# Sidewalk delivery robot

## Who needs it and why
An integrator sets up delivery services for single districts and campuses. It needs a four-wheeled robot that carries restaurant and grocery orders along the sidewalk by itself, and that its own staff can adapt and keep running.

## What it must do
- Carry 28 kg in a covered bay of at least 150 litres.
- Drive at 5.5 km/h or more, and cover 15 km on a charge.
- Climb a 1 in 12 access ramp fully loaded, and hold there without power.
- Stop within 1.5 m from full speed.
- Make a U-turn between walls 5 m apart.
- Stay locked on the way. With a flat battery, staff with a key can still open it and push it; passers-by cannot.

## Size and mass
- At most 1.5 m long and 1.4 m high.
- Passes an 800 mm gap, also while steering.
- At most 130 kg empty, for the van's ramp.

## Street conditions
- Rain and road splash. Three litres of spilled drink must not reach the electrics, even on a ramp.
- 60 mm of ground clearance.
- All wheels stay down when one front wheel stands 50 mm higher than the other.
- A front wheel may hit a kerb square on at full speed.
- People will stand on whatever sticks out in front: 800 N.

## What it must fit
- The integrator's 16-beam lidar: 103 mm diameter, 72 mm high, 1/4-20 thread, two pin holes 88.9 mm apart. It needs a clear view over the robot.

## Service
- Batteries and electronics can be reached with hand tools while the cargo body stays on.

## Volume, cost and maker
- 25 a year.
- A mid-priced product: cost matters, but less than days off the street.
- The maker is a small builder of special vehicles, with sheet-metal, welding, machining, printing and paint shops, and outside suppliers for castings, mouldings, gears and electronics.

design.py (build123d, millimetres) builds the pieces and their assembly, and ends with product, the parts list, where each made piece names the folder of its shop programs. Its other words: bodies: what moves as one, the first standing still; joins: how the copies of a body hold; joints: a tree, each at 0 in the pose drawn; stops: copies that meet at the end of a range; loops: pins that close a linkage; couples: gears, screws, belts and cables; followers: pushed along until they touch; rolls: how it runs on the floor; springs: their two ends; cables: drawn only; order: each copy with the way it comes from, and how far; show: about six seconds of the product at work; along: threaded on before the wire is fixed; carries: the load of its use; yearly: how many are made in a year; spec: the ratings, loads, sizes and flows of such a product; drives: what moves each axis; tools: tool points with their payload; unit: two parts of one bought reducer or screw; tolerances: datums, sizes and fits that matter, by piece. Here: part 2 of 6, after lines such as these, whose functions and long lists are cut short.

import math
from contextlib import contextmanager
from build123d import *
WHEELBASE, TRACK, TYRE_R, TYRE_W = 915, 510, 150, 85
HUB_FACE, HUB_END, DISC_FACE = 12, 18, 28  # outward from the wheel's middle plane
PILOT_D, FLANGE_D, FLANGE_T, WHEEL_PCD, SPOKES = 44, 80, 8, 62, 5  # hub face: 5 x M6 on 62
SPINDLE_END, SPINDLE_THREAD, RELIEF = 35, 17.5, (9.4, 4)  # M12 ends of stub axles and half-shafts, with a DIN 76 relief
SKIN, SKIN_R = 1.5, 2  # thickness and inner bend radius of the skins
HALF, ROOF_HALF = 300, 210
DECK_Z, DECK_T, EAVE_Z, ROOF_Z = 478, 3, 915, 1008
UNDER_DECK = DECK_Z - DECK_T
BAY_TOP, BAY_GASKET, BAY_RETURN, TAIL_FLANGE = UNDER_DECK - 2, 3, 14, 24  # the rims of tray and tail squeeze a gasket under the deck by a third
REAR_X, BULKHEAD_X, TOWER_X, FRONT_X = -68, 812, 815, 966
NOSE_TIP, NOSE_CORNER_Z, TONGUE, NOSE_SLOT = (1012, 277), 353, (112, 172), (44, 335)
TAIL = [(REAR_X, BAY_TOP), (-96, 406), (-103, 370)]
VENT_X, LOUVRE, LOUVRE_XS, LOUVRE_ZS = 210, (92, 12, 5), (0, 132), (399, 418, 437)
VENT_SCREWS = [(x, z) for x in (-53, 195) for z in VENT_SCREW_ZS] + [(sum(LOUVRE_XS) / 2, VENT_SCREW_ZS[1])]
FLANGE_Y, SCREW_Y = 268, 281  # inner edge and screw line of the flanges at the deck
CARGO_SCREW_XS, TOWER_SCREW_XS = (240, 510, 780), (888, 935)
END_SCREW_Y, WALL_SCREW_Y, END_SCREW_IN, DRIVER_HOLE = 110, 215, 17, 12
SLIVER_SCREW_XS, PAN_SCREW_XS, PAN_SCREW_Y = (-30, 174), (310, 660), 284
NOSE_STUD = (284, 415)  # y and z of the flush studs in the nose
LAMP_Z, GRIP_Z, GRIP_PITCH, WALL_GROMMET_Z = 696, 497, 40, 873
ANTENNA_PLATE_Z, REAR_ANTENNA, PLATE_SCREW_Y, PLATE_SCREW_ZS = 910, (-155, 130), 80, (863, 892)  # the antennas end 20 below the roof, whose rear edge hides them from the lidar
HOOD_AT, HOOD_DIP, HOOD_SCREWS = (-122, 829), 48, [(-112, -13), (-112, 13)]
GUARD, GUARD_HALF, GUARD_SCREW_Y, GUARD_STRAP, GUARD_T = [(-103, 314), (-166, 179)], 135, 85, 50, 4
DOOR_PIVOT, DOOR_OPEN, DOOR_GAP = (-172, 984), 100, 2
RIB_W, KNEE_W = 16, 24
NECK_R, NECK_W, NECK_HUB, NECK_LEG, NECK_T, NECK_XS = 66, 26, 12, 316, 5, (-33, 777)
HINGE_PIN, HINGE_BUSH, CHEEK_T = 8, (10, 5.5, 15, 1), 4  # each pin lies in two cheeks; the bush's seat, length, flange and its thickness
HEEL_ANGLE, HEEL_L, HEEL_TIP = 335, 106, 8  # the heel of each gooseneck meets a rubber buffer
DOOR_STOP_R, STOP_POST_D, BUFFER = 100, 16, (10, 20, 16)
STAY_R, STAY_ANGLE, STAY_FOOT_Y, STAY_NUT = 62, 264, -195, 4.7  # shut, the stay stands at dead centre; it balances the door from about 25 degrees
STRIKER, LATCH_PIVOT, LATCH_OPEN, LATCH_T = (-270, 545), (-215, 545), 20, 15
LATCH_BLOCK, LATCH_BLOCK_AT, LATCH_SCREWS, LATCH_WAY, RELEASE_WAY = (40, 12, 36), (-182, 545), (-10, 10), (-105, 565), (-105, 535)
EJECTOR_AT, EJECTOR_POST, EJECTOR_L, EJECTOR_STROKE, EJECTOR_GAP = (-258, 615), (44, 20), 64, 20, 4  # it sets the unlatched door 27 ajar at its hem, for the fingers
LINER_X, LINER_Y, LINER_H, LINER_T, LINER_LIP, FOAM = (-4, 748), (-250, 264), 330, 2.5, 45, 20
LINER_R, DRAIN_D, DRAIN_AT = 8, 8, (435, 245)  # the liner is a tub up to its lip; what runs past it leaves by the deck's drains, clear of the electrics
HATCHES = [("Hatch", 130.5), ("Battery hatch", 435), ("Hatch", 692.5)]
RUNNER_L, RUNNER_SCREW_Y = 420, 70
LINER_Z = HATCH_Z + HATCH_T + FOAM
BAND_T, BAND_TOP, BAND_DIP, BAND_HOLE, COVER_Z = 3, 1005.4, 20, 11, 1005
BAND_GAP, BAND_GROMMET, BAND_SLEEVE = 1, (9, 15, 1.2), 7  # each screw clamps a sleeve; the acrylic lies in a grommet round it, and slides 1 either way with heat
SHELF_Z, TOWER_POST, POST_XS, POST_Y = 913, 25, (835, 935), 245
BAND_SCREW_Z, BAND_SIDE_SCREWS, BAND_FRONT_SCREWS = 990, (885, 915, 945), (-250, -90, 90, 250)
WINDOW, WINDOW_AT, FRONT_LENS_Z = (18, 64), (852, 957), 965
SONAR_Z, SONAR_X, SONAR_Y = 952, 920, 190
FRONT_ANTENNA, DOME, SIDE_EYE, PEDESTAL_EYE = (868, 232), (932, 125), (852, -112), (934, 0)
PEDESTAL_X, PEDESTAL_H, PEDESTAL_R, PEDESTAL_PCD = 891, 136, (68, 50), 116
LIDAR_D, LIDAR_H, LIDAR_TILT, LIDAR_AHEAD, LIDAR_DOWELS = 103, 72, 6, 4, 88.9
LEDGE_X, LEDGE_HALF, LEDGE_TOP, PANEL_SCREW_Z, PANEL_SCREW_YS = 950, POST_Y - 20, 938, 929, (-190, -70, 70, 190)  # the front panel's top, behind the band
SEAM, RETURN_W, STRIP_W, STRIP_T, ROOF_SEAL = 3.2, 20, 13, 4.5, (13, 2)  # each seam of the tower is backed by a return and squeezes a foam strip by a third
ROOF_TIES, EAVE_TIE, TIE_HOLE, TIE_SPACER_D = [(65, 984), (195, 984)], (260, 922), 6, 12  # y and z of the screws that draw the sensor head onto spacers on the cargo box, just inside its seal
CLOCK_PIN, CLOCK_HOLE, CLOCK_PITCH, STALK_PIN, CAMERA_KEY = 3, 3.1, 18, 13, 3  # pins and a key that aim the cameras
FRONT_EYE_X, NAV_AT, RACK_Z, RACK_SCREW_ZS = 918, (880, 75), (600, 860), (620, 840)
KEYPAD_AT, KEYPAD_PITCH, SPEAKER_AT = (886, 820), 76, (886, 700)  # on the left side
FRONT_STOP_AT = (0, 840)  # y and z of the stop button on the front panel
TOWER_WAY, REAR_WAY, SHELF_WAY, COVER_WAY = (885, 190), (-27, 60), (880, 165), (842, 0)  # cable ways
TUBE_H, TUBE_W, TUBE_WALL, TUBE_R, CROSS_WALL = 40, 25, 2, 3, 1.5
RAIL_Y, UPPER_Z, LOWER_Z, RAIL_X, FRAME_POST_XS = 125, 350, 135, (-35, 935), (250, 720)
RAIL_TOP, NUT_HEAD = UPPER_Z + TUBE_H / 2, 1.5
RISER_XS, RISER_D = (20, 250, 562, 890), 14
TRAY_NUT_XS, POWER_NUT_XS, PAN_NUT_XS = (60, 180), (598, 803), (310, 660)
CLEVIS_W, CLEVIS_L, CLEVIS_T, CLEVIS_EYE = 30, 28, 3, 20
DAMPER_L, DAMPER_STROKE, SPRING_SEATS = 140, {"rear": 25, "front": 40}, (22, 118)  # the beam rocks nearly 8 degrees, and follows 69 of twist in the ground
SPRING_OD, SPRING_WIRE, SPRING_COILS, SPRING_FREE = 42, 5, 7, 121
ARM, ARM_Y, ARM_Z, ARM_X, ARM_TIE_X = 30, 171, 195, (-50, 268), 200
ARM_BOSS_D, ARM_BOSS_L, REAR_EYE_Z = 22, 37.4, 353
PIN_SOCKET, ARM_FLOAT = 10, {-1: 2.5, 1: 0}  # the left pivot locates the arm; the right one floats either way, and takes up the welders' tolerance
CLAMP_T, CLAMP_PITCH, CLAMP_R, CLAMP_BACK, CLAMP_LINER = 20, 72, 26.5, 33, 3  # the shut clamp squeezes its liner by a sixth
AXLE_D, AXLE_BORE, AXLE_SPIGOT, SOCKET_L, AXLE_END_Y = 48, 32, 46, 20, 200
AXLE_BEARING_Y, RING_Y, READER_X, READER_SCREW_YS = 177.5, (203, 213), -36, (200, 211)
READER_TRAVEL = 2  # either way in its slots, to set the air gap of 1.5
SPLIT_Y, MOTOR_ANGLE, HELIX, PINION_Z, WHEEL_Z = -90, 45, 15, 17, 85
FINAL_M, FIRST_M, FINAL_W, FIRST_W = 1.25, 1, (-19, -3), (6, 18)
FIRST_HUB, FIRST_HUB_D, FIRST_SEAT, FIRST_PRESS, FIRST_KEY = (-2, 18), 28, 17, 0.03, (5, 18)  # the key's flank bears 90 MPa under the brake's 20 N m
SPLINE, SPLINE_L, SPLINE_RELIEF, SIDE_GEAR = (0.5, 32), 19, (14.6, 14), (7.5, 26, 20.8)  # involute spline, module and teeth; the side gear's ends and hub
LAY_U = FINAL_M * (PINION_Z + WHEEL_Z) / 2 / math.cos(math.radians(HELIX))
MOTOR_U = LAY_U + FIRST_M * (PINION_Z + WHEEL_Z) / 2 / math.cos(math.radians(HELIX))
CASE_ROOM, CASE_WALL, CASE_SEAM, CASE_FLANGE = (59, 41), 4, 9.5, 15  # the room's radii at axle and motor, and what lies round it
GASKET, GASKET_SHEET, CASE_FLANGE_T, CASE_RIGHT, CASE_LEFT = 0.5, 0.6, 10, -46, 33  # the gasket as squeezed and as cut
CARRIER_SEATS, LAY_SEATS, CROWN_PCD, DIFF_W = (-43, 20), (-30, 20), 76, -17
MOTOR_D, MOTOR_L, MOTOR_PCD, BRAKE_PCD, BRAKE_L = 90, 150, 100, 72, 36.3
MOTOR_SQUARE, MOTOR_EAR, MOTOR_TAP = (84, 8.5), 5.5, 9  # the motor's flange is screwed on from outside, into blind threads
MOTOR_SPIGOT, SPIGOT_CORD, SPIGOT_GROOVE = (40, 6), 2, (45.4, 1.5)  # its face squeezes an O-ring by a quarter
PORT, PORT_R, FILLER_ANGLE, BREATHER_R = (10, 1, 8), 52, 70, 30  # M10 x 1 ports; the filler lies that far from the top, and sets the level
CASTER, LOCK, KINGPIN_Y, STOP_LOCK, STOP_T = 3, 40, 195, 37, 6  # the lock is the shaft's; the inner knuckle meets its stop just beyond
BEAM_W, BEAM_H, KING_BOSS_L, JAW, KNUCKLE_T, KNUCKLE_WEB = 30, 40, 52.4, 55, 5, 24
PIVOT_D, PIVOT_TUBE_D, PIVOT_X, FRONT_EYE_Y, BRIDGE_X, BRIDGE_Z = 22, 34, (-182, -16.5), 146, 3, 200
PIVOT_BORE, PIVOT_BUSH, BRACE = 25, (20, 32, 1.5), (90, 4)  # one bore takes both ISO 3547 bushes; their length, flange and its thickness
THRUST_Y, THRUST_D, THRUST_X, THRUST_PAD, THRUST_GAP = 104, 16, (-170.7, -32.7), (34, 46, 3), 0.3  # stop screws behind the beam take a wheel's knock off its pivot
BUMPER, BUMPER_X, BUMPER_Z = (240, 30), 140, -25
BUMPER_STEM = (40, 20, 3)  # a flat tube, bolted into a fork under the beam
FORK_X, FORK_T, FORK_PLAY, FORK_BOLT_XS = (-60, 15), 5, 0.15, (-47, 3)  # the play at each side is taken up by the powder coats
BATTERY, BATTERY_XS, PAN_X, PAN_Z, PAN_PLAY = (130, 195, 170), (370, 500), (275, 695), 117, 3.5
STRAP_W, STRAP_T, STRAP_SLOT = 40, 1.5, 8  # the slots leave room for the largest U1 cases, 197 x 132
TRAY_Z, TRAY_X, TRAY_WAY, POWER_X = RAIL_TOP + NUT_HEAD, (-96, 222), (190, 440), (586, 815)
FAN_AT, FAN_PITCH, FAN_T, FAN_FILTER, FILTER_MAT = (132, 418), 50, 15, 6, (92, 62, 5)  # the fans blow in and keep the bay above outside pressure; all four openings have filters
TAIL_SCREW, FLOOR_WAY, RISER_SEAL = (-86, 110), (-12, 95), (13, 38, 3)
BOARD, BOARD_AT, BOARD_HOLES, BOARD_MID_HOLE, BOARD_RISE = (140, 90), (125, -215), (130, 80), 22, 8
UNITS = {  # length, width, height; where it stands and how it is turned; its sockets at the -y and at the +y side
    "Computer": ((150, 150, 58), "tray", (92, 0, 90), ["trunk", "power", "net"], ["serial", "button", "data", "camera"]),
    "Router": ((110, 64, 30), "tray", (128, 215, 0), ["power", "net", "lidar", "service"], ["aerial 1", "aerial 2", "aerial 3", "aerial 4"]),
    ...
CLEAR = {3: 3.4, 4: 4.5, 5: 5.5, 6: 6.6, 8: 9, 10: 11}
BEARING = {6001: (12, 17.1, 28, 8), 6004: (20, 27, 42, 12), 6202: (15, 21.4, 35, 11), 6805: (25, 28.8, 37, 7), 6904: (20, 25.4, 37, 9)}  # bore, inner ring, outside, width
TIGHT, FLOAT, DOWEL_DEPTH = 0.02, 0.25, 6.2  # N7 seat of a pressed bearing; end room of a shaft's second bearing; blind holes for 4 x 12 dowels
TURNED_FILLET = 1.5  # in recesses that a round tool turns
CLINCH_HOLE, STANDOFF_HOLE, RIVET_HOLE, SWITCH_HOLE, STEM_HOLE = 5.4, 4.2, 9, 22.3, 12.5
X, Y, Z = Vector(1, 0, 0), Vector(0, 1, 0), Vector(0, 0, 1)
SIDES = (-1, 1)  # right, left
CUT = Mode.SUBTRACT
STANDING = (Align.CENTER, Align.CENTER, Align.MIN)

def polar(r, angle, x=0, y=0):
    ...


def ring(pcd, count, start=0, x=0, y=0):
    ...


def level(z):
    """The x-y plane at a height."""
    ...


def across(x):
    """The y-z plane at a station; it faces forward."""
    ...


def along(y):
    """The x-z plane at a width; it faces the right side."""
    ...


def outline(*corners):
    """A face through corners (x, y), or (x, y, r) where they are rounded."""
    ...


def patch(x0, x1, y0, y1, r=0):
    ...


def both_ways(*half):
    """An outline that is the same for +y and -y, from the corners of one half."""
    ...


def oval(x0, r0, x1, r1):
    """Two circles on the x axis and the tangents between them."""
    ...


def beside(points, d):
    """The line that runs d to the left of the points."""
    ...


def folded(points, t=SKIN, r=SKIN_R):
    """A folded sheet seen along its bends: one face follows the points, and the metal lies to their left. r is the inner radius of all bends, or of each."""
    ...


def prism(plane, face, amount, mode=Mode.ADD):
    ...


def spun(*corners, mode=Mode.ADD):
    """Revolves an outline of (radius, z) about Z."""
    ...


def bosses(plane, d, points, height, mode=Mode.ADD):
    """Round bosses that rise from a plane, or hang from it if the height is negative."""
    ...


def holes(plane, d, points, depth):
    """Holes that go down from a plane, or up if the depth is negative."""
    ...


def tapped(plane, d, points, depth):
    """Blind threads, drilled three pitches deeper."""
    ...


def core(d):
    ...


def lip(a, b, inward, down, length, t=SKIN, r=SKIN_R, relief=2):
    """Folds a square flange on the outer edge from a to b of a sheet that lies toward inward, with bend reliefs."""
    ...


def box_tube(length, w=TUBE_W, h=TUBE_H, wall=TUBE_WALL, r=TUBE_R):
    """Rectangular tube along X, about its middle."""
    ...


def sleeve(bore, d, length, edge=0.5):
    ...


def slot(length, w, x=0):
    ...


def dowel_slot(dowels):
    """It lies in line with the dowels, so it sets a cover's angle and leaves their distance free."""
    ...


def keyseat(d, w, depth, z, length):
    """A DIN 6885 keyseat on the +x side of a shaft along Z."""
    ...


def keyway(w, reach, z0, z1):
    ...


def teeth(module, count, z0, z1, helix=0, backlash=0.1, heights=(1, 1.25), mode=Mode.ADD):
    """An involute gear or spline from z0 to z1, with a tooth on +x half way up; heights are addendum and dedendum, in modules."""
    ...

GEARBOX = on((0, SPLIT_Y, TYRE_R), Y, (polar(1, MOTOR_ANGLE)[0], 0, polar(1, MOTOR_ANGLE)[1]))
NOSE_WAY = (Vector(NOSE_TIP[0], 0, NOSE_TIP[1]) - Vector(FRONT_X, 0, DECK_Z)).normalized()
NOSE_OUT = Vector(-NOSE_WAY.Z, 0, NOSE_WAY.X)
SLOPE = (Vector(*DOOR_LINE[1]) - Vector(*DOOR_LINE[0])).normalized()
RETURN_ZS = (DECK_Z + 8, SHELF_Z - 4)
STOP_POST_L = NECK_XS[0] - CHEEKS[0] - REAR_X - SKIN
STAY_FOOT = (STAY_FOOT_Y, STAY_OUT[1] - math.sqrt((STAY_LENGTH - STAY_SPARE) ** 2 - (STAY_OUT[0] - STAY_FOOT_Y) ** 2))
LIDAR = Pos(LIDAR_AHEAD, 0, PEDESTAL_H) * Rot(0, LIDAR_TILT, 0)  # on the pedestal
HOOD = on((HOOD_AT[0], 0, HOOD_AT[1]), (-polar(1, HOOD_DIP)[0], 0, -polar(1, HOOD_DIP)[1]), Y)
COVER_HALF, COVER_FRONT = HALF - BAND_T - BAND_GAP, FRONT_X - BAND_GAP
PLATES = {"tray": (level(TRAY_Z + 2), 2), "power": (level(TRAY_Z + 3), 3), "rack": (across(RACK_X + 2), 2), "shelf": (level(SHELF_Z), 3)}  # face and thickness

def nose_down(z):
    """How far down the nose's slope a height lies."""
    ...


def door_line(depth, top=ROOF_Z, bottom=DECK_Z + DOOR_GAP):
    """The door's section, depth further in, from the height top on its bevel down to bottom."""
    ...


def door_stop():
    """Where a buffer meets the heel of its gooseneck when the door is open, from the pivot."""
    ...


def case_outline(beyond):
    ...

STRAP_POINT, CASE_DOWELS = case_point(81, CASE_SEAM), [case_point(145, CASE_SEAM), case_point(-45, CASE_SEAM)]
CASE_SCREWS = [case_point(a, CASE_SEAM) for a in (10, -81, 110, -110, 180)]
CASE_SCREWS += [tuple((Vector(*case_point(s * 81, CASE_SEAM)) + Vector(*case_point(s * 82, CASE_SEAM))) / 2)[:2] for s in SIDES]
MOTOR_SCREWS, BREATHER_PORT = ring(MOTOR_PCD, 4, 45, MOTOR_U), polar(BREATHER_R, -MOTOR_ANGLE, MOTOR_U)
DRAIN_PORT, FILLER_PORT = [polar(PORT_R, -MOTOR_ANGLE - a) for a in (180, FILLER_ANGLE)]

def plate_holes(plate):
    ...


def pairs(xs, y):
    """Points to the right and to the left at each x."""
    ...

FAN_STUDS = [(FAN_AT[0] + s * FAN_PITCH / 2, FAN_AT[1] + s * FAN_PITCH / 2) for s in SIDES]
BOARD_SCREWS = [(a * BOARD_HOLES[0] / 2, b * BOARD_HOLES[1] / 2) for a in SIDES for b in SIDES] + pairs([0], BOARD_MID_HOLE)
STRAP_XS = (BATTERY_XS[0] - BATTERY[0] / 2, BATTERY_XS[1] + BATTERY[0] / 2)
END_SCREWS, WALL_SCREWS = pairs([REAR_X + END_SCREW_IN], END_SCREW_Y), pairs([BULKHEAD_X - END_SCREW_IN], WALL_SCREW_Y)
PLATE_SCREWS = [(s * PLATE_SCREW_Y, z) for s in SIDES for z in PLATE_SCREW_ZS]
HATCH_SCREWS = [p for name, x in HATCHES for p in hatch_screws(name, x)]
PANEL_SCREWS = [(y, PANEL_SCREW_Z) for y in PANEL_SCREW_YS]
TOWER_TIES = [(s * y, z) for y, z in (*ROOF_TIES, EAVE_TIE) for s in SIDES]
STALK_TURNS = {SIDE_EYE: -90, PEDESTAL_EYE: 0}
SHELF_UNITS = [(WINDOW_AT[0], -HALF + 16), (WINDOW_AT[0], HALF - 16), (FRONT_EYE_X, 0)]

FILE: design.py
def make_gooseneck():
    """Hinge arm, heel and door rib in one, about the pivot."""
    y0, z0 = DOOR_PIVOT
    top, knee, _ = [(y - y0, z - z0) for y, z in door_line(SKIN)]
    strike = (STRIKER[0] - y0, STRIKER[1] - z0)
    start = tuple(Vector(*top) + SLOPE * 23)[:2]
    rib = [start, knee, (knee[0], strike[1] - 22)]
    with BuildPart() as neck:
        with BuildSketch():
            Circle(NECK_R + NECK_W / 2)
            Circle(NECK_R - NECK_W / 2, mode=CUT)
            add(outline((0, 0), start, tuple(Vector(*start) + SLOPE * 70)[:2], polar(150, 250), polar(150, NECK_LEG)), mode=Mode.INTERSECT)
            add(Rot(0, 0, NECK_LEG) * oval(0, NECK_HUB, NECK_R, NECK_W / 2))
            add(Rot(0, 0, HEEL_ANGLE) * oval(0, NECK_HUB, HEEL_L, HEEL_TIP))
            add(outline((0, 0), polar(NECK_R + NECK_W / 2, NECK_LEG), polar(HEEL_L, HEEL_ANGLE)))  # web between leg and heel
            add(outline(rib[0], (*knee, SKIN_R), rib[2], (strike[0] + 10, rib[2][1], 10), (strike[0] + 10, strike[1] + 14, 10), (knee[0] + RIB_W, strike[1] + 40, 10),
                        (knee[0] + RIB_W, EJECTOR_AT[1] + 60 - z0), (*beside(rib, KNEE_W)[1], 10), polar(NECK_R, 208)))
        extrude(amount=NECK_T, dir=Z)
        holes(level(NECK_T), HINGE_BUSH[0], [(0, 0)], NECK_T)
        holes(level(NECK_T), 6, [strike], NECK_T)
        holes(level(NECK_T), 5, [polar(STAY_R, STAY_ANGLE)], NECK_T)
    return neck.part


def hinge_plate(inboard, *corners):
    """A cheek of a hinge. It hangs from the roof, where it reaches that far inboard of the pivot."""
    rise = ROOF_Z - SKIN - DOOR_PIVOT[1]
    prism(level(0), outline((-16, rise), *corners, (inboard, rise)), CHEEK_T)
    holes(level(CHEEK_T), HINGE_PIN, [(0, 0)], CHEEK_T)


def make_hinge_cheek():
    with BuildPart() as cheek:
        hinge_plate(30, (-13, -13, 12), (11, -13, 12))
    return cheek.part


def make_hinge_lug():
    """The outer cheek of the front hinge, drawn on to the door's stop."""
    u, v = door_stop()
    with BuildPart() as lug:
        hinge_plate(45, (u - 21, v - 5, 12), (u + 2, v - 21, 12))
        holes(level(CHEEK_T), STOP_POST_D + 0.4, [(u, v)], CHEEK_T)
    return lug.part


def make_hinge_strap():
    """The outer cheek of the rear hinge, drawn on to the door's stop and down to the stay's post."""
    (u, v), (y, z) = door_stop(), (STAY_FOOT[0] - DOOR_PIVOT[0], STAY_FOOT[1] - DOOR_PIVOT[1])
    with BuildPart() as strap:
        hinge_plate(40, (u - 20, v, 14), (y - 12, v - 60, 30), (y - 15, z - 15, 12), (y + 15, z - 15, 12))
        holes(level(CHEEK_T), STOP_POST_D + 0.4, [(u, v)], CHEEK_T)
        holes(level(CHEEK_T), 44, [(u / 4, v + 6)], CHEEK_T)
        holes(level(CHEEK_T), 14.4, [(y, z)], CHEEK_T)
    return strap.part


def make_stop_post():
    """Ties an outer cheek to its end wall, and carries the buffer."""
    r = STOP_POST_D / 2
    with BuildPart() as post:
        spun((0, 0), (r, 0), (r, STOP_POST_L - 0.5), (r - 0.5, STOP_POST_L), (0, STOP_POST_L))
        tapped(level(STOP_POST_L), 8, [(0, 0)], 16)
    return post.part


def stay_post_length():
    return NECK_XS[0] + NECK_T / 2 + STAY_NUT - REAR_X - SKIN


def make_stay_post():
    """Its wide foot spreads the gas spring's load over the rear wall."""
    length = stay_post_length()
    with BuildPart() as post:
        spun((0, 0), (24, 0), (24, 4), (7, 4), (7, length - 0.5), (6.5, length), (0, length))
        tapped(level(length), 5, [(0, 0)], 12)
    return post.part


def make_latch_block():
    """Its ends slope at 45 degrees, to a long foot on the thin wall."""
    length, w, h = LATCH_BLOCK
    with BuildPart() as block:
        prism(along(w / 2), outline((-length / 2 - h, 0), (length / 2 + h, 0), (length / 2, h), (-length / 2, h)), w)
        tapped(level(h), 5, [(x, 0) for x in LATCH_SCREWS], 13)
    return block.part


def make_ejector_post():
    """Along X, from the rear wall."""
    length, w = EJECTOR_POST
    with BuildPart() as post:
        prism(across(0), patch(-w / 2, w / 2, -w / 2, w / 2), length)
        holes(level(w / 2), 12, [(NECK_XS[0] - REAR_X - SKIN, 0)], w)
    return post.part


def make_liner():
    """Lip, floor and back. With its ends welded in all round, it holds 16 litres of spill, and lifts out to be washed."""
    (x0, x1), (y0, y1), z = LINER_X, LINER_Y, LINER_Z
    with BuildPart() as liner:
        prism(across(x0), folded([(y0, z + LINER_LIP), (y0, z), (y1, z), (y1, z + LINER_H)], LINER_T, LINER_R), x1 - x0)
    return liner.part


def make_liner_end():
    y0, y1, floor, top = LINER_Y[0] + LINER_T, LINER_Y[1] - LINER_T, LINER_Z + LINER_T, LINER_Z + LINER_H
    with BuildPart() as end:
        prism(across(0), outline((y0, floor, LINER_R), (y1, floor, LINER_R), (y1, top), (y0, top, 30)), LINER_T)
        prism(across(0), patch(-55, 55, top - 60, top - 30, 15), LINER_T, CUT)  # hand hole
    return end.part


def make_runner():
    with BuildPart() as runner:
        Box(FOAM, RUNNER_L, FOAM, align=STANDING)
        holes(level(0), 2.8, pairs([0], RUNNER_SCREW_Y), -15)
    return runner.part


def make_floor_foam():
    """Its slots locate the liner on the runners."""
    half = RUNNER_L / 2 + 24
    with BuildPart() as foam:
        prism(level(LINER_Z), patch(RISER_XS[0] + 10, LINER_X[1] - 14, -half, half, 5), -FOAM)
        with Locations(*[(x, 0, LINER_Z) for _, x in HATCHES]):
            Box(FOAM + 4, RUNNER_L + 4, 2 * FOAM, mode=CUT)
        holes(level(LINER_Z), 16, pairs(RISER_XS[1:3], RAIL_Y) + [(x, y) for x, y in HATCH_SCREWS if abs(y) < half], FOAM)  # over the screw heads
    return foam.part


def make_roof_foam():
    with BuildPart() as foam:
        Box(LINER_X[1] - LINER_X[0], 310, FOAM, align=STANDING)
    return foam.part


def make_antenna_plate():
    x, y = REAR_ANTENNA
    leg = PLATE_SCREW_Y + 20
    with BuildPart() as plate:
        prism(level(ANTENNA_PLATE_Z), both_ways((REAR_X, leg), (REAR_X - 12, leg), (x + 28, y + 42, 12), (x - 28, y + 42, 12)), -3)
        lip((REAR_X, -leg, ANTENNA_PLATE_Z), (REAR_X, leg, ANTENNA_PLATE_Z), -X, -Z, ANTENNA_PLATE_Z - PLATE_SCREW_ZS[0] + 9, 3, 4, 0)
        prism(across(REAR_X), patch(-16, 16, WALL_GROMMET_Z - 40, WALL_GROMMET_Z + 16, 14), -3, CUT)
        holes(across(REAR_X), CLEAR[4], PLATE_SCREWS, 3)
        holes(level(ANTENNA_PLATE_Z), STEM_HOLE, pairs([x], y), 3)
        holes(level(ANTENNA_PLATE_Z), CLEAR[4], HOOD_SCREWS, 3)
    return plate.part


def make_camera_hood():
    x, top = HOOD_SCREWS[0][0], ANTENNA_PLATE_Z - 3
    with BuildPart() as hood:
        prism(Plane(HOOD).offset(-36), patch(-22, 22, -22, 22, 9), 76)
        prism(level(top), patch(x - 8, x + 8, -19, 19, 6), -16)
        prism(level(top), patch(x - 8, x + 8, -8, 8, 6), HOOD_AT[1] + 20 - top)
        holes(Plane(HOOD).offset(40), 32.3, [(0, 0)], 64)
        prism(Plane(HOOD).offset(40), patch(0, 18.3, -CAMERA_KEY / 2 - 0.15, CAMERA_KEY / 2 + 0.15), -64, CUT)
        holes(Plane(HOOD).offset(40), 12, [(0, 0)], 78)
        holes(level(top), 2.8, HOOD_SCREWS, 13)
    return hood.part


def make_grip():
    with BuildPart() as grip:
        prism(level(0), patch(-GRIP_PITCH / 2 - 8, GRIP_PITCH / 2 + 8, -7, 7, 5), 15)
        prism(level(0), patch(7 - GRIP_PITCH / 2, GRIP_PITCH / 2 - 7, -8, 3, 2), 11, CUT)
        holes(level(0), 2.8, ring(GRIP_PITCH, 2), -13)
    return grip.part


# ======================================================================== Tower and sensor head

def make_front_panel():
    """The tower's service panel: it goes on after the sensors are plugged in, and comes off with the sensor head in place."""
    slope = Plane((FRONT_X, 0, DECK_Z), x_dir=NOSE_WAY, z_dir=NOSE_OUT)
    corner, tip = nose_down(NOSE_CORNER_Z), nose_down(NOSE_TIP[1])
    with BuildPart() as panel:
        prism(along(HALF), folded([NOSE_TIP, (FRONT_X, DECK_Z), (FRONT_X, SHELF_Z + SKIN), (LEDGE_X, SHELF_Z + SKIN), (LEDGE_X, LEDGE_TOP)]), 2 * HALF)
        for s in SIDES:
            prism(slope, outline((corner, s * (HALF + 1)), (corner, s * TONGUE[1], 25), (tip + 1, s * TONGUE[0]), (tip + 1, s * (HALF + 1))), -SKIN, CUT)
            prism(level(SHELF_Z), patch(LEDGE_X - 9, FRONT_X - 4, s * LEDGE_HALF, s * (HALF + 1)), LEDGE_TOP - SHELF_Z, CUT)
        prism(slope, patch(nose_down(NOSE_SLOT[1]), tip + 30, -NOSE_SLOT[0] / 2, NOSE_SLOT[0] / 2, NOSE_SLOT[0] / 2), -SKIN, CUT)
        fillet([e for e in panel.edges().filter_by(lambda e: abs(e.length - SKIN) < 0.01) if e.center().Z < NOSE_TIP[1] + 2], 5)
        holes(slope, 4, pairs([nose_down(NOSE_STUD[1])], NOSE_STUD[0]), SKIN)
        holes(across(LEDGE_X), CLEAR[4], PANEL_SCREWS, SKIN)
        holes(across(FRONT_X), SWITCH_HOLE, [FRONT_STOP_AT], SKIN)
    return panel.part


def tower_side(s):
    x1, top = FRONT_X - SKIN - SEAM, SHELF_Z + SKIN
    prism(along(s * HALF), patch(TOWER_X, x1, DECK_Z, top), s * SKIN)
    lip((TOWER_X + 7, s * HALF, DECK_Z), (x1 - 7, s * HALF, DECK_Z), Z, Y * -s, HALF - FLANGE_Y)
    for x, inward in ((TOWER_X, X), (x1, -X)):
        lip((x, s * HALF, RETURN_ZS[0]), (x, s * HALF, RETURN_ZS[1]), inward, Y * -s, RETURN_W)
    lip((TOWER_SCREW_XS[0] - 13, s * HALF, top), (TOWER_SCREW_XS[1] + 13, s * HALF, top), -Z, Y * -s, HALF - FLANGE_Y)
    holes(level(top), CLEAR[4], [(x, s * SCREW_Y) for x in TOWER_SCREW_XS], SKIN)
    holes(level(DECK_Z), CLINCH_HOLE, [(x, s * SCREW_Y) for x in TOWER_SCREW_XS], -SKIN)


def make_right_tower_side():
    with BuildPart() as side:
        tower_side(-1)
    return side.part


def make_left_tower_side():
    x, z = KEYPAD_AT
    with BuildPart() as side:
        tower_side(1)
        holes(along(HALF), 20, [KEYPAD_AT], -SKIN)  # keypad
        holes(along(HALF), CLEAR[4], ring(KEYPAD_PITCH, 2, 90, x, z), -SKIN)
        holes(along(HALF), 4, [SPEAKER_AT, *ring(16, 6, 0, *SPEAKER_AT), *ring(32, 12, 0, *SPEAKER_AT)], -SKIN)  # speaker holes
    return side.part


def make_corner_seal():
    with BuildPart() as strip:
        Box(RETURN_ZS[1] - DECK_Z, STRIP_W, STRIP_T, align=(Align.MIN, Align.CENTER, Align.MIN))
    return strip.part


def make_tower_seal():
    """An arch on the cargo box's front wall; the tower's returns and the lip of its roof press on it."""
    half = [(HALF, DECK_Z), (HALF, EAVE_Z), (ROOF_HALF, ROOF_Z)]
    arch = half + [(-y, z) for y, z in half[::-1]]
    with BuildPart() as seal:
        prism(across(BULKHEAD_X), outline(*beside(arch, 4), *beside(arch, 4 + STRIP_W)[::-1]), STRIP_T)
    return seal.part


def make_roof_seal():
    """Glued on the roof, it covers the bend reliefs and laps over the band's top edge."""
    (w, t), front = ROOF_SEAL, FRONT_X + BAND_T
    with BuildPart() as seal:
        prism(level(COVER_Z), both_ways((TOWER_X, HALF), (front, HALF, 9)) - both_ways((TOWER_X - 1, HALF - w), (front - w, HALF - w, 2)), t)
    return seal.part


def post_corners():
    """A 25 mm profile with four 6 mm T-slots."""
    h = TOWER_POST / 2
    side = [(h, -h), (h, -3), (h - 2, -3), (h - 2, -5.5), (h - 5, -5.5), (h - 7.5, -3), (h - 7.5, 3), (h - 5, 5.5), (h - 2, 5.5), (h - 2, 3), (h, 3)]
    return [p for x, y in [(1, 0), (0, 1), (-1, 0), (0, -1)] for p in [(a * x - b * y, a * y + b * x) for a, b in side]]


def make_tower_post():
    length = SHELF_Z - 3 - DECK_Z
    with BuildPart() as post:
        prism(level(0), outline(*post_corners()), length)
        holes(level(length), core(5), [(0, 0)], length)
        holes(level(length), 5, [(0, 0)], 15)
        holes(level(0), 5, [(0, 0)], -15)
    return post.part


def make_shelf():
    top, face = level(SHELF_Z), LEDGE_X - SKIN
    with BuildPart() as shelf:
        prism(top, both_ways((TOWER_X, HALF - 4, 3), (FRONT_X - 4, HALF - 4, 3), (FRONT_X - 4, LEDGE_HALF + 3), (face, LEDGE_HALF + 3)), -3)
        lip((face, -LEDGE_HALF, SHELF_Z - 3), (face, LEDGE_HALF, SHELF_Z - 3), -X, Z, LEDGE_TOP - SHELF_Z + 3, 3, 4, 3)
        holes(top, CLEAR[5], pairs(POST_XS, POST_Y), 3)
        holes(top, CLINCH_HOLE, pairs(TOWER_SCREW_XS, SCREW_Y) + plate_holes("shelf"), 3)
        holes(across(face), CLINCH_HOLE, PANEL_SCREWS, 3)
        holes(top, CLEAR[4], SHELF_UNITS, 3)
        holes(top, CLOCK_HOLE, [p for unit in SHELF_UNITS for p in ring(CLOCK_PITCH, 2, 0, *unit)], 3)
        holes(top, 40, pairs(SHELF_WAY[:1], SHELF_WAY[1]), 3)
    return shelf.part


def make_rack_plate():
    face = PLATES["rack"][0]
    with BuildPart() as plate:
        prism(face, patch(-POST_Y - TOWER_POST / 2, POST_Y + TOWER_POST / 2, *RACK_Z, 5), -2)
        holes(face, CLEAR[5], [(s * POST_Y, z) for s in SIDES for z in RACK_SCREW_ZS], 2)
        holes(face, CLINCH_HOLE, plate_holes("rack"), 2)
        for s in SIDES:
            prism(face, patch(s * 85, s * (POST_Y - 30), RACK_Z[0] + 20, UNITS["Sensor hub"][2][1] - 45, 15), -2, CUT)
    return plate.part


def make_sensor_cover():
    half, top = COVER_HALF, level(COVER_Z)
    with BuildPart() as cover:
        prism(top, both_ways((TOWER_X, half), (COVER_FRONT, half, 6)), -2)
        lip((TOWER_X, -half, COVER_Z), (TOWER_X, half, COVER_Z), X, -Z, COVER_Z - SHELF_Z - 0.3, 2, relief=0)
        lip((COVER_FRONT, 20 - half, COVER_Z), (COVER_FRONT, half - 20, COVER_Z), -X, -Z, 23, 2)
        for s in SIDES:
            lip((BAND_SIDE_SCREWS[0] - 12, s * half, COVER_Z), (BAND_SIDE_SCREWS[-1] + 9, s * half, COVER_Z), Y * -s, -Z, 23, 2)
            holes(along(s * half), CLINCH_HOLE, [(x, BAND_SCREW_Z) for x in BAND_SIDE_SCREWS], -2 * s)
        holes(across(COVER_FRONT), CLINCH_HOLE, [(y, BAND_SCREW_Z) for y in BAND_FRONT_SCREWS], 2)
        holes(across(TOWER_X), TIE_HOLE, TOWER_TIES, -2)
        for y, z in ROOF_TIES:  # notches in the front lip let a straight driver through
            for s in SIDES:
                prism(across(COVER_FRONT), Pos(s * y, z) * Rot(0, 0, -90) * slot(2 * DRIVER_HOLE, DRIVER_HOLE, DRIVER_HOLE / 2), -2, CUT)
        holes(top, CLEAR[5], pairs(POST_XS, POST_Y), 2)
        holes(top, STEM_HOLE, pairs(FRONT_ANTENNA[:1], FRONT_ANTENNA[1]) + pairs(DOME[:1], DOME[1]) + [SIDE_EYE, PEDESTAL_EYE], 2)
        holes(top, CLEAR[6], ring(PEDESTAL_PCD, 4, 45, PEDESTAL_X), 2)
        holes(top, CLOCK_HOLE, [polar(STALK_PIN, turn + 90, *eye) for eye, turn in STALK_TURNS.items()], 2)
        holes(top, 16, [COVER_WAY], 2)
    return cover.part

def make_band():
    front, low = FRONT_X + BAND_T, EAVE_Z
    with BuildPart() as band:
        prism(level(low), folded([(TOWER_X, -HALF), (front, -HALF), (front, HALF), (TOWER_X, HALF)], BAND_T, 6), BAND_TOP - low)
        with BuildSketch(across(FRONT_X)):  # the lower edge dips toward the middle
            with BuildLine():
                ThreePointArc((12 - HALF, low), (0, low - BAND_DIP), (HALF - 12, low))
                Line((12 - HALF, low), (HALF - 12, low))
            make_face()
        extrude(amount=BAND_T, dir=X)
        x, z = WINDOW_AT
        prism(along(HALF), patch(x - WINDOW[0] / 2, x + WINDOW[0] / 2, z - WINDOW[1] / 2, z + WINDOW[1] / 2, 5), 2 * HALF, CUT)
        holes(along(-HALF), BAND_HOLE, [(x, BAND_SCREW_Z) for x in BAND_SIDE_SCREWS], 2 * HALF)
        holes(along(-HALF), 18, [(SONAR_X, SONAR_Z)], 2 * HALF)
        holes(across(front), BAND_HOLE, [(y, BAND_SCREW_Z) for y in BAND_FRONT_SCREWS], BAND_T)
        holes(across(front), 18, [(s * SONAR_Y, SONAR_Z) for s in SIDES], BAND_T)
        holes(across(front), 30, [(0, FRONT_LENS_Z)], BAND_T)
    return band.part


def make_band_seal():
    """Closes the gap between an end of the band and the cover's back"""
    with BuildPart() as strip:
        Box(COVER_Z - EAVE_Z, STRIP_W, 1.5 * BAND_GAP, align=(Align.MIN, Align.CENTER, Align.MIN))
    return strip.part


def make_pane():
    """Keeps rain out of a side window of the band"""
    x, y = [size / 2 - 0.1 for size in WINDOW]
    with BuildPart() as pane:
        prism(level(0), patch(-x, x, -y, y, 4.9), BAND_T)
    return pane.part


def make_pedestal():
    (foot, head), seat = PEDESTAL_R, Plane(LIDAR)
    with BuildPart() as pedestal:
        for wall, mode in ((0, Mode.ADD), (7, CUT)):
            with BuildSketch(level(0)):
                Circle(foot - 4 - wall)
            with BuildSketch(seat.offset(-42)):
                Circle(head + 2 - wall)
            with BuildSketch(seat.offset(-wall - bool(wall))):
                Circle(head - wall)
            loft(ruled=True, mode=mode)
        arch = outline((-27, -1), (27, -1), (24, 92, 23), (-24, 92, 23))  # three arches leave two front legs and a closed back
        prism(along(foot), arch, 2 * foot, CUT)
        prism(across(0), arch, foot, CUT)
        for a in (45, 135, 225, 315):
            prism(level(0), Rot(0, 0, a) * patch(PEDESTAL_PCD / 2 - 12, PEDESTAL_PCD / 2 + 9, -11, 11, 7), 14)
        prism(along(17), outline((-foot - 4, 0), (-head + 4, 0), (-head + 8, 108), (-foot + 2, 104, 8)), 34)  # cowl over the lidar's cable
        prism(along(11), outline((-foot + 2, -1), (-head + 16, -1), (-head + 16, 112), (-foot + 7, 112)), 22, CUT)
        holes(level(0), 7, ring(PEDESTAL_PCD, 4, 45), -12)
        holes(seat, 6.6, [(0, 0)], 10)  # 1/4-20 screw and two locating pins of the lidar
        bosses(seat, 3.5, ring(LIDAR_DOWELS, 2, 90), 4)
    return pedestal.part


def make_lidar_cap():
    r = LIDAR_D / 2
    with BuildPart() as cap:
        spun((r + 0.25, -8), (r + 2.25, -8), (r + 2.25, 24), (0, 24), (0, 0), (r + 0.25, 0))
        split(bisect_by=Plane((0, 0, 9), z_dir=(math.tan(math.radians(7)), 0, 1)), keep=Keep.BOTTOM)  # sheds rain forward
        fillet(cap.faces().sort_by(Axis.Z)[-1].edges(), 2)
    return cap.part


# ======================================================================== Frame

RAIL_MID, RAIL_L = sum(RAIL_X) / 2, RAIL_X[1] - RAIL_X[0]
LOW_MID, LOW_L = sum(FRAME_POST_XS) / 2, FRAME_POST_XS[1] - FRAME_POST_XS[0] + TUBE_H
POST_MID, POST_L = (UPPER_Z + LOWER_Z) / 2, UPPER_Z - LOWER_Z - TUBE_H
CROSS_L, TAIL_BAR_L = 2 * RAIL_Y - TUBE_W, 2 * ARM_Y + 40
PLATE_X = FRAME_POST_XS[1] + TUBE_H / 2
STUB_Y = (RAIL_Y - TUBE_W / 2 - 3, ARM_Y - 20)
RISER_L = UNDER_DECK - RAIL_TOP


def pivot_z(x):
    return TYRE_R + (x - WHEELBASE) * math.tan(math.radians(CASTER))


def make_upper_rail():
    with BuildPart() as rail:
        box_tube(RAIL_L)
        holes(level(TUBE_H / 2), RIVET_HOLE, [(x - RAIL_MID, 0) for x in TRAY_NUT_XS + POWER_NUT_XS], TUBE_WALL)
    return rail.part


def make_lower_rail():
    with BuildPart() as rail:
        box_tube(LOW_L)
        holes(level(TUBE_H / 2), RIVET_HOLE, [(x - LOW_MID, 0) for x in PAN_NUT_XS], TUBE_WALL)
    return rail.part


def make_cross_member():
    with BuildPart() as member:
        box_tube(CROSS_L, wall=CROSS_WALL)
        holes(level(-TUBE_H / 2), 4, [(0, 0)], -TUBE_WALL)  # vent
    return member.part


def make_tail_bar():
    with BuildPart() as bar:
        box_tube(TAIL_BAR_L)
        holes(along(TUBE_W / 2), RIVET_HOLE, [(s * GUARD_SCREW_Y, 0) for s in SIDES], -TUBE_WALL)
    return bar.part


def make_front_post():
    with BuildPart() as post:
        box_tube(POST_L)
        holes(level(TUBE_H / 2), 4, [(0, 0)], TUBE_WALL)  # vent
    return post.part


def make_rear_post():
    with BuildPart() as post:
        box_tube(POST_L)
        holes(level(TUBE_H / 2), 4, [(0, 0)], TUBE_WALL)  # vent
        holes(along(-TUBE_W / 2), 20, [(ARM_Z - POST_MID, 0)], TUBE_W)
    return post.part


def make_pivot_stub():
    length = STUB_Y[1] - STUB_Y[0]
    with BuildPart() as stub:
        spun((0, 0), (9.4, 0), (9.9, 0.5), (9.9, length - 0.5), (9.4, length), (0, length))
        holes(level(length), 12, [(0, 0)], PIN_SOCKET)  # takes the screw's shoulder
        tapped(level(length - PIN_SOCKET), 10, [(0, 0)], 19)
    return stub.part


def make_riser():
    r = RISER_D / 2
    with BuildPart() as riser:
        spun((0, 0), (r, 0), (r, RISER_L - 0.5), (r - 0.5, RISER_L), (0, RISER_L))
        tapped(level(RISER_L), 8, [(0, 0)], 16)
    return riser.part


def make_bulkhead():
    with BuildPart() as plate:
        prism(across(PLATE_X), patch(-RAIL_Y - 8, RAIL_Y + 8, LOWER_Z - 30, LOWER_Z + 65, 8), 4)
        holes(across(PLATE_X), PIVOT_TUBE_D + 0.6, [(0, pivot_z(PLATE_X + 2))], -4)
    return plate.part


def make_gusset():
    top = lambda x: pivot_z(x) + PIVOT_TUBE_D / 2 / math.cos(math.radians(CASTER))
    face, back, tip = PLATE_X + 4, FRAME_POST_XS[1] + TUBE_W / 2, PLATE_X + 90
    with BuildPart() as gusset:
        prism(along(2), outline((face, top(face)), (tip, top(tip)), (tip, top(tip) + 10), (face + 4, RAIL_TOP - 4), (back, RAIL_TOP - 4), (back, LOWER_Z + 70), (face, LOWER_Z + 70)), 4)
    return gusset.part


def make_brace():
    """Web between the pivot tube and a thrust post; drawn from the foot of the bulkhead."""
    (length, t), inner, outer = BRACE, PIVOT_TUBE_D / 2, THRUST_Y - THRUST_D / 2
    with BuildPart() as brace:
        prism(level(-t / 2), patch(0, length, inner, outer), t)
        holes(level(t / 2), 48, [(length / 2, (inner + outer) / 2)], t)
    return brace.part


def make_thrust_post():
    r, length = THRUST_D / 2, THRUST_X[1] - THRUST_X[0]
    with BuildPart() as post:
        spun((0, 0), (r, 0), (r, length - 0.5), (r - 0.5, length), (0, length))
        tapped(level(length), 10, [(0, 0)], 24)
    return post.part


def make_pivot_tube():
    with BuildPart() as tube:
        sleeve(PIVOT_BORE, PIVOT_TUBE_D, PIVOT_X[1] - PIVOT_X[0])
    return tube.part


def make_clevis():
    """Both cheeks bear on the screw's shoulder."""
    half, end, top = CLEVIS_W / 2, CLEVIS_L / 2, CLEVIS_EYE + 12
    with BuildPart() as clevis:
        prism(across(-end), folded([(-half, top), (-half, 0), (half, 0), (half, top)], CLEVIS_T, 3), CLEVIS_L)
        prism(along(half), outline((-end, -1), (end, -1), (end, top, 13), (-end, top, 13)), CLEVIS_W, Mode.INTERSECT)
        holes(along(half), 8.1, [(0, CLEVIS_EYE)], -CLEVIS_W)
    return clevis.part


def make_coil_spring():
    with BuildPart() as spring:
        bosses(level(0), SPRING_OD, [(0, 0)], SPRING_SEATS[1] - SPRING_SEATS[0])
        holes(level(0), SPRING_OD - 2 * SPRING_WIRE, [(0, 0)], -DAMPER_L)
    return spring.part


def make_battery_pan():
    y, top = BATTERY[1] / 2 + PAN_PLAY, LOWER_Z + TUBE_H / 2 + NUT_HEAD + 2
    with BuildPart() as pan:
        prism(across(PAN_X[0]), folded([(HALF - 5, top), (y, top), (y, PAN_Z), (-y, PAN_Z), (-y, top), (5 - HALF, top)], 2), PAN_X[1] - PAN_X[0])
        holes(level(top), CLEAR[6], pairs(PAN_NUT_XS, RAIL_Y), 2)
        holes(level(top), CLINCH_HOLE, pairs(PAN_SCREW_XS, PAN_SCREW_Y), 2)
        holes(level(top), DRIVER_HOLE, pairs(CARGO_SCREW_XS[1:2], SCREW_Y), 2)
        for s in SIDES:
            prism(level(top), patch(PAN_NUT_XS[0] + 25, PAN_NUT_XS[1] - 25, s * (RAIL_Y + 22), s * (SCREW_Y - 20), 20), -2, CUT)
        for x, s in zip(STRAP_XS, SIDES):
            prism(level(PAN_Z), patch(x, x + s * STRAP_SLOT, -STRAP_W / 2 - 4, STRAP_W / 2 + 4, 3), -2, CUT)
    return pan.part


def make_power_plate():
    top = PLATES["power"][0]
    with BuildPart() as plate:
        prism(top, patch(*POWER_X, -275, 235, 8), -3)
        holes(top, CLEAR[6], pairs(POWER_NUT_XS, RAIL_Y), 3)
        holes(top, CLINCH_HOLE, plate_holes("power"), 3)
        holes(top, DRIVER_HOLE, WALL_SCREWS, 3)
    return plate.part


def make_electronics_tray():
    """Its two front corners are welded shut, and the tail panel closes its back."""
    half, (x0, x1), floor, nook = HALF - SKIN, TRAY_X, PLATES["tray"][0], 4.5
    low, back, front = TRAY_Z + nook, REAR_X + TAIL_FLANGE + 0.5, x1 - 2.6
    with BuildPart() as tray:
        prism(floor, both_ways((x0, half), (x1 - nook, half), (x1 - nook, half - nook), (x1, half - nook)), -2)
        lip((x1, nook - half, TRAY_Z), (x1, half - nook, TRAY_Z), -X, Z, 2 * nook, 2, relief=0)
        prism(across(x1), patch(-half, half, low, BAY_TOP), -2)
        for s in SIDES:
            wall = along(s * half)
            lip((x0, s * half, TRAY_Z), (x1 - nook, s * half, TRAY_Z), Y * -s, Z, 2 * nook, 2, relief=0)
            prism(wall, patch(x0, front, low, BAY_TOP), 2 * s)
            prism(wall, outline(*beside(TAIL, SKIN + 0.5), (x0 - 10, BAY_TOP)), 2 * s, CUT)
            prism(wall, patch(x0, back, BAY_TOP - nook, BAY_TOP), 2 * s, CUT)
            lip((back, s * half, BAY_TOP), (front, s * half, BAY_TOP), -Z, Y * -s, BAY_RETURN, 2, relief=0)
            prism(wall, patch(LOUVRE_XS[0] - 40, LOUVRE_XS[0] + 40, LOUVRE_ZS[0] - 6, LOUVRE_ZS[-1] + 6, 6), 2 * s, CUT)
            holes(wall, 57, [FAN_AT], -2 * s)
            holes(wall, 4, FAN_STUDS, -2 * s)
            holes(wall, CLINCH_HOLE, VENT_SCREWS, -2 * s)
        holes(across(x1), 40, [(s * TRAY_WAY[0], TRAY_WAY[1]) for s in SIDES], 2)
        holes(floor, 12, [FLOOR_WAY], 2)
        holes(floor, RISER_D + 10, pairs(RISER_XS[:1], RAIL_Y), 2)
        holes(floor, CLEAR[6], pairs(TRAY_NUT_XS, RAIL_Y), 2)
        holes(floor, CLINCH_HOLE, plate_holes("tray") + pairs(TAIL_SCREW[:1], TAIL_SCREW[1]) + pairs(SLIVER_SCREW_XS, SCREW_Y), 2)
        holes(floor, STANDOFF_HOLE, [(BOARD_AT[0] + x, BOARD_AT[1] + y) for x, y in BOARD_SCREWS], 2)
    return tray.part


def make_bay_gasket():
    """A closed frame on the rims of tray and tail; its sides lie against the vent panels."""
    half, front = HALF - SKIN, TRAY_X[1] - 1
    with BuildPart() as gasket:
        prism(level(UNDER_DECK), patch(REAR_X + 2, front + BAY_RETURN / 2, -half, half, 2), -BAY_GASKET)
        prism(level(UNDER_DECK), patch(REAR_X + TAIL_FLANGE + 1, front - BAY_RETURN / 2, BAY_RETURN - half, half - BAY_RETURN, 3), -BAY_GASKET, CUT)
        holes(level(UNDER_DECK), 8.5, END_SCREWS, BAY_GASKET)
    return gasket.part


def make_riser_seal():
    """Closes the tray's floor round a riser; drawn unstretched."""
    bore, d, t = RISER_SEAL
    with BuildPart() as seal:
        bosses(level(0), d, [(0, 0)], t)
        holes(level(t), bore, [(0, 0)], t)
    return seal.part


def make_filter_mat():
    """Open-cell; it covers the window behind the rear louvres."""
    with BuildPart() as mat:
        Box(*FILTER_MAT, align=STANDING)
    return mat.part


def make_control_board():
    with BuildPart() as board:
        Box(*BOARD, 1.6, align=STANDING)
        holes(level(1.6), 3.2, BOARD_SCREWS, 1.6)
    return board.part


# ======================================================================== Swing arm and transaxle

ARM_MID, ARM_L, ARM_TIE_L = sum(ARM_X) / 2, ARM_X[1] - ARM_X[0], 2 * ARM_Y - ARM
SADDLE_TOP = ARM_Z - ARM / 2 - TYRE_R
TAB_Z = ARM_Z - ARM / 2 + 4
AXLE_START = {-1: -SPLIT_Y - CASE_RIGHT, 1: SPLIT_Y + CASE_LEFT}  # how far outward of the middle each tube begins
SHAFT_START = {s: s * (SPLIT_Y + DIFF_W) + SIDE_GEAR[0] for s in SIDES}
SHAFT_NECK = {s: max(AXLE_START[s] - SHAFT_START[s], SPLINE_L + SPLINE_RELIEF[1]) for s in SIDES}  # the hob runs out in the relief behind the spline
SHAFT_KEY_Y = TRACK / 2 - 14


def make_swing_arm():
    with BuildPart() as arm:
        box_tube(ARM_L, ARM, ARM)
        holes(along(-ARM / 2), ARM_BOSS_D, [(FRAME_POST_XS[0] - ARM_MID, 0)], ARM)
    return arm.part


def make_arm_tie():
    with BuildPart() as tie:
        box_tube(ARM_TIE_L, ARM, ARM)
        holes(level(-ARM / 2), 4, [(0, 0)], -TUBE_WALL)  # vent
    return tie.part


def make_arm_boss():
    with BuildPart() as boss:
        sleeve(14, ARM_BOSS_D - 0.2, ARM_BOSS_L)
    return boss.part


def clamp_half(top):
    with BuildSketch() as half:
        add(patch(-CLAMP_PITCH / 2 - 10, CLAMP_PITCH / 2 + 10, 0, top))
        Circle(CLAMP_R, mode=CUT)
    extrude(half.sketch, CLAMP_T, dir=Z)


def make_saddle():
    with BuildPart() as saddle:
        clamp_half(SADDLE_TOP)
        tapped(along(0), 8, [(s * CLAMP_PITCH / 2, CLAMP_T / 2) for s in SIDES], 15)
    return saddle.part


def make_axle_cap():
    with BuildPart() as cap:
        clamp_half(CLAMP_BACK)
        holes(along(0), CLEAR[8], [(s * CLAMP_PITCH / 2, CLAMP_T / 2) for s in SIDES], CLAMP_BACK)
    return cap.part


def make_reader_tab():
    y = ARM_Y + ARM / 2
    with BuildPart() as tab:
        prism(level(0), outline((-12, 0), (12, 0), (12, READER_SCREW_YS[1] + 7 - y, 4), (-12, READER_SCREW_YS[1] + 7 - y, 4)), 3)
        for screw_y in READER_SCREW_YS:
            prism(level(0), Pos(0, screw_y - y) * slot(CLEAR[4] + 2 * READER_TRAVEL, CLEAR[4]), 3, CUT)
    return tab.part


def make_torque_strap():
    eye, end = (GEARBOX * Pos(*STRAP_POINT)).position, ARM_TIE_X - ARM / 2
    with BuildPart() as strap:
        prism(along(SPLIT_Y - CASE_FLANGE_T), outline((eye.X - 10, eye.Z - 10, 9), (end, ARM_Z - 12), (end, ARM_Z + 12), (eye.X - 10, eye.Z + 10, 9)), 4)
        holes(along(SPLIT_Y - CASE_FLANGE_T), 7, [(eye.X, eye.Z)], -4)
    return strap.part


def make_gear_case():
    """The right half: final gear, differential and one end of the layshaft."""
    face = level(-GASKET)
    with BuildPart() as case:
        prism(face, case_outline(CASE_FLANGE), GASKET - CASE_FLANGE_T)
        prism(face, oval(0, CASE_ROOM[0] + CASE_WALL, LAY_U, 22), GASKET - 26)
        prism(face, oval(0, 38, LAY_U, 19), GASKET - 40)
        bosses(face, AXLE_SPIGOT + 12, [(0, 0)], GASKET + CASE_RIGHT - SOCKET_L)
        holes(level(0), 2 * CASE_ROOM[0], [(0, 0)], 22)
        holes(level(0), 34, [(LAY_U, 0)], 22)
        holes(level(0), 66, [(0, 0)], 36)
        holes(level(0), BEARING[6805][2], [(0, 0)], FLOAT - CARRIER_SEATS[0])
        holes(level(0), 33, [(0, 0)], -CASE_RIGHT)
        holes(level(0), BEARING[6001][2], [(LAY_U, 0)], FLOAT - LAY_SEATS[0])
        holes(level(0), 24, [(LAY_U, 0)], 2 - LAY_SEATS[0])
        holes(level(CASE_RIGHT), AXLE_SPIGOT, [(0, 0)], SOCKET_L)
        holes(level(0), CLEAR[5], CASE_SCREWS, CASE_FLANGE_T)
        holes(level(0), CLEAR[6], [STRAP_POINT], CASE_FLANGE_T)
        holes(face, 4, CASE_DOWELS[:1], DOWEL_DEPTH)
        prism(face, dowel_slot(CASE_DOWELS), -DOWEL_DEPTH, CUT)
        holes(level(0), PORT[0], [BREATHER_PORT], CASE_FLANGE_T)
    return case.part


def make_motor_case():
    """The left half: first stage, the motor's seat, filler and drain."""
    with BuildPart() as case:
        prism(level(0), case_outline(CASE_FLANGE), CASE_FLANGE_T)
        prism(level(0), case_outline(CASE_WALL), CASE_LEFT)
        for s in SIDES:
            prism(level(0), Pos(MOTOR_U, 0) * Rot(0, 0, 45 * s) * oval(0, CASE_ROOM[1] + CASE_WALL, MOTOR_PCD / 2, MOTOR_EAR), CASE_LEFT)
        bosses(level(0), AXLE_SPIGOT + 12, [(0, 0)], CASE_LEFT + SOCKET_L)
        prism(level(0), case_outline(0), LAY_SEATS[1], CUT)
        holes(level(0), BEARING[6805][2], [(0, 0)], -CARRIER_SEATS[1] - BEARING[6805][3])
        holes(level(0), 33, [(0, 0)], -CASE_LEFT)
        holes(level(0), BEARING[6001][2], [(LAY_U, 0)], -LAY_SEATS[1] - BEARING[6001][3])
        holes(level(0), 24, [(LAY_U, 0)], -LAY_SEATS[1] - BEARING[6001][3] - 2)
        holes(level(CASE_LEFT), AXLE_SPIGOT, [(0, 0)], -SOCKET_L)
        holes(level(CASE_LEFT), MOTOR_SPIGOT[0], [(MOTOR_U, 0)], CASE_LEFT)
        holes(level(CASE_LEFT), SPIGOT_GROOVE[0], [(MOTOR_U, 0)], SPIGOT_GROOVE[1])
        tapped(level(CASE_LEFT), 5, MOTOR_SCREWS, MOTOR_TAP)
        holes(level(CASE_LEFT), PORT[0], [DRAIN_PORT, FILLER_PORT], CASE_LEFT)
        holes(level(0), 5, CASE_SCREWS, -CASE_FLANGE_T)
        holes(level(0), 6, [STRAP_POINT], -CASE_FLANGE_T)
        holes(level(0), 4, CASE_DOWELS, -DOWEL_DEPTH)
    return case.part


def make_case_gasket():
    with BuildPart() as gasket:
        prism(level(0), case_outline(CASE_FLANGE), GASKET_SHEET)
        prism(level(0), case_outline(0), GASKET_SHEET, CUT)
        holes(level(0), CLEAR[5], CASE_SCREWS + CASE_DOWELS, -GASKET_SHEET)
        holes(level(0), CLEAR[6], [STRAP_POINT], -GASKET_SHEET)
    return gasket.part


def axle_tube(s):
    length, seat = AXLE_END_Y - AXLE_START[s], AXLE_BEARING_Y - AXLE_START[s]
    r, bore, spigot, (_, _, d, w) = AXLE_D / 2, AXLE_BORE / 2, AXLE_SPIGOT / 2 + 0.045, BEARING[6004]
    spun((bore, 0), (spigot - 0.5, 0), (spigot, 1), (spigot, SOCKET_L), (r, SOCKET_L), (r, length - 0.5), (r - 0.5, length), (d / 2 + 0.5, length), (d / 2, length - 1),
         (d / 2, seat + w + 2), (22.25, seat + w + 2), (22.25, seat + w), (d / 2, seat + w), (d / 2, seat), (18, seat), (18, seat - 2), (bore, seat - 2))  # DIN 472 groove


def make_right_axle_tube():
    with BuildPart() as tube:
        axle_tube(-1)
    return tube.part


def make_left_axle_tube():
    with BuildPart() as tube:
        axle_tube(1)
    return tube.part


def spindle_end(z, r):
    """Corners from a seat of radius r to the M12 end that finishes at z."""
    step, (d, w) = z - SPINDLE_THREAD, RELIEF
    return [(r, step - 0.5), (r - 0.5, step), (d / 2, step), (d / 2, step + w), (6, step + w), (6, z - 1.2), (4.8, z), (0, z)]


def spline_relief(s):
    """Corners from the tips of the spline to the shank."""
    (module, count), r, neck = SPLINE, SPLINE_RELIEF[0] / 2, SHAFT_NECK[s]
    return [(module * (count / 2 + 1), SPLINE_L), (r, SPLINE_L + 2), (r, neck, TURNED_FILLET), (12.5, neck)]


def half_shaft(s):
    start, relief = SHAFT_START[s], spline_relief(s)
    seat, end, tip = AXLE_BEARING_Y - start, TRACK / 2 + SPINDLE_END - start, relief[0][0]
    teeth(*SPLINE, 0, SPLINE_L + 2, backlash=0.03)
    spun((0, 0), (tip - 1.5, 0), (tip + 0.5, 2), (tip + 0.5, SPLINE_L - 1), *relief[:2], (0, SPLINE_L + 2), mode=Mode.INTERSECT)  # lead-in and run-out
    spun((0, SPLINE_L + 2), *relief[1:], (12.5, seat), (10, seat), *spindle_end(end, 10))
    keyseat(20, 6, 3.5, SHAFT_KEY_Y - start, 32)


def make_right_half_shaft():
    with BuildPart() as shaft:
        half_shaft(-1)
    return shaft.part


def make_left_half_shaft():
    with BuildPart() as shaft:
        half_shaft(1)
    return shaft.part


def make_seal_sleeve():
    with BuildPart() as part:
        sleeve(20.05, 25, RING_Y[0] - AXLE_BEARING_Y - BEARING[6004][3])
    return part.part


def hub_flange(r, z0):
    """Outer corners of a hub whose barrel of radius r begins at z0."""
    pilot, flange, back = PILOT_D / 2, FLANGE_D / 2, HUB_FACE - FLANGE_T
    return [(r - 1, z0), (r, z0 + 1), (r, back), (flange - 0.5, back), (flange, back + 0.5), (flange, HUB_FACE - 0.5), (flange - 0.5, HUB_FACE), (pilot, HUB_FACE), (pilot, HUB_END - 1), (pilot - 1, HUB_END)]


def make_rear_hub():
    z0 = RING_Y[1] - TRACK / 2
    with BuildPart() as hub:
        spun((10.01, z0 + 0.5), (10.5, z0), *hub_flange(18, z0), (10.5, HUB_END), (10.01, HUB_END - 0.5))
        keyway(6, 12.8, z0, HUB_END)
        holes(level(HUB_FACE), 6, ring(WHEEL_PCD, SPOKES), FLANGE_T)
    return hub.part


def make_layshaft():
    (z0, z1), (bore, _, _, w) = (FINAL_W[0] - 1, FINAL_W[1] + 1), BEARING[6001]
    r, seat, end = bore / 2, FIRST_SEAT / 2, LAY_SEATS[1] + w
    with BuildPart() as shaft:
        spun((0, LAY_SEATS[0]), (r - 0.5, LAY_SEATS[0]), (r, LAY_SEATS[0] + 0.5), (r, LAY_SEATS[0] + w), (seat, LAY_SEATS[0] + w), (seat, FIRST_HUB[1] - 0.5), (seat - 0.5, FIRST_HUB[1]), (r, FIRST_HUB[1]), (r, end - 0.5), (r - 0.5, end), (0, end))
        teeth(FINAL_M, PINION_Z, z0, z1, -HELIX)
        keyseat(FIRST_SEAT, FIRST_KEY[0], 3, sum(FIRST_HUB) / 2, FIRST_KEY[1])
    return shaft.part


def make_first_gear():
    """Its long hub is pressed on, up to the pinion."""
    z0, z1 = FIRST_HUB
    with BuildPart() as gear:
        teeth(FIRST_M, WHEEL_Z, *FIRST_W, -HELIX)
        bosses(level(z0), FIRST_HUB_D, [(0, 0)], FIRST_W[0] - z0)
        holes(level(z1), FIRST_SEAT - FIRST_PRESS, [(0, 0)], z1 - z0)
        keyway(FIRST_KEY[0], FIRST_SEAT / 2 + 2.3, z0, z1)
    return gear.part


def make_final_gear():
    z0, z1 = FINAL_W
    with BuildPart() as gear:
        teeth(FINAL_M, WHEEL_Z, z0, z1, HELIX)
        holes(level(z1), 60.04, [(0, 0)], z1 - z0)
        holes(level(z0), 90, [(0, 0)], -5)
        holes(level(z1), CLEAR[5], ring(CROWN_PCD, 6), z1 - z0)
    return gear.part


# ======================================================================== Front axle and steering

BEAM_L = 2 * KINGPIN_Y + BEAM_W
BUMPER_REACH, FORK_Z = BUMPER_X - BUMPER[1] / 2 - FORK_X[0], -(BEAM_H + BUMPER_STEM[1]) / 2
STUB_SHOULDER = -25  # where the front hub begins, from the wheel's middle plane
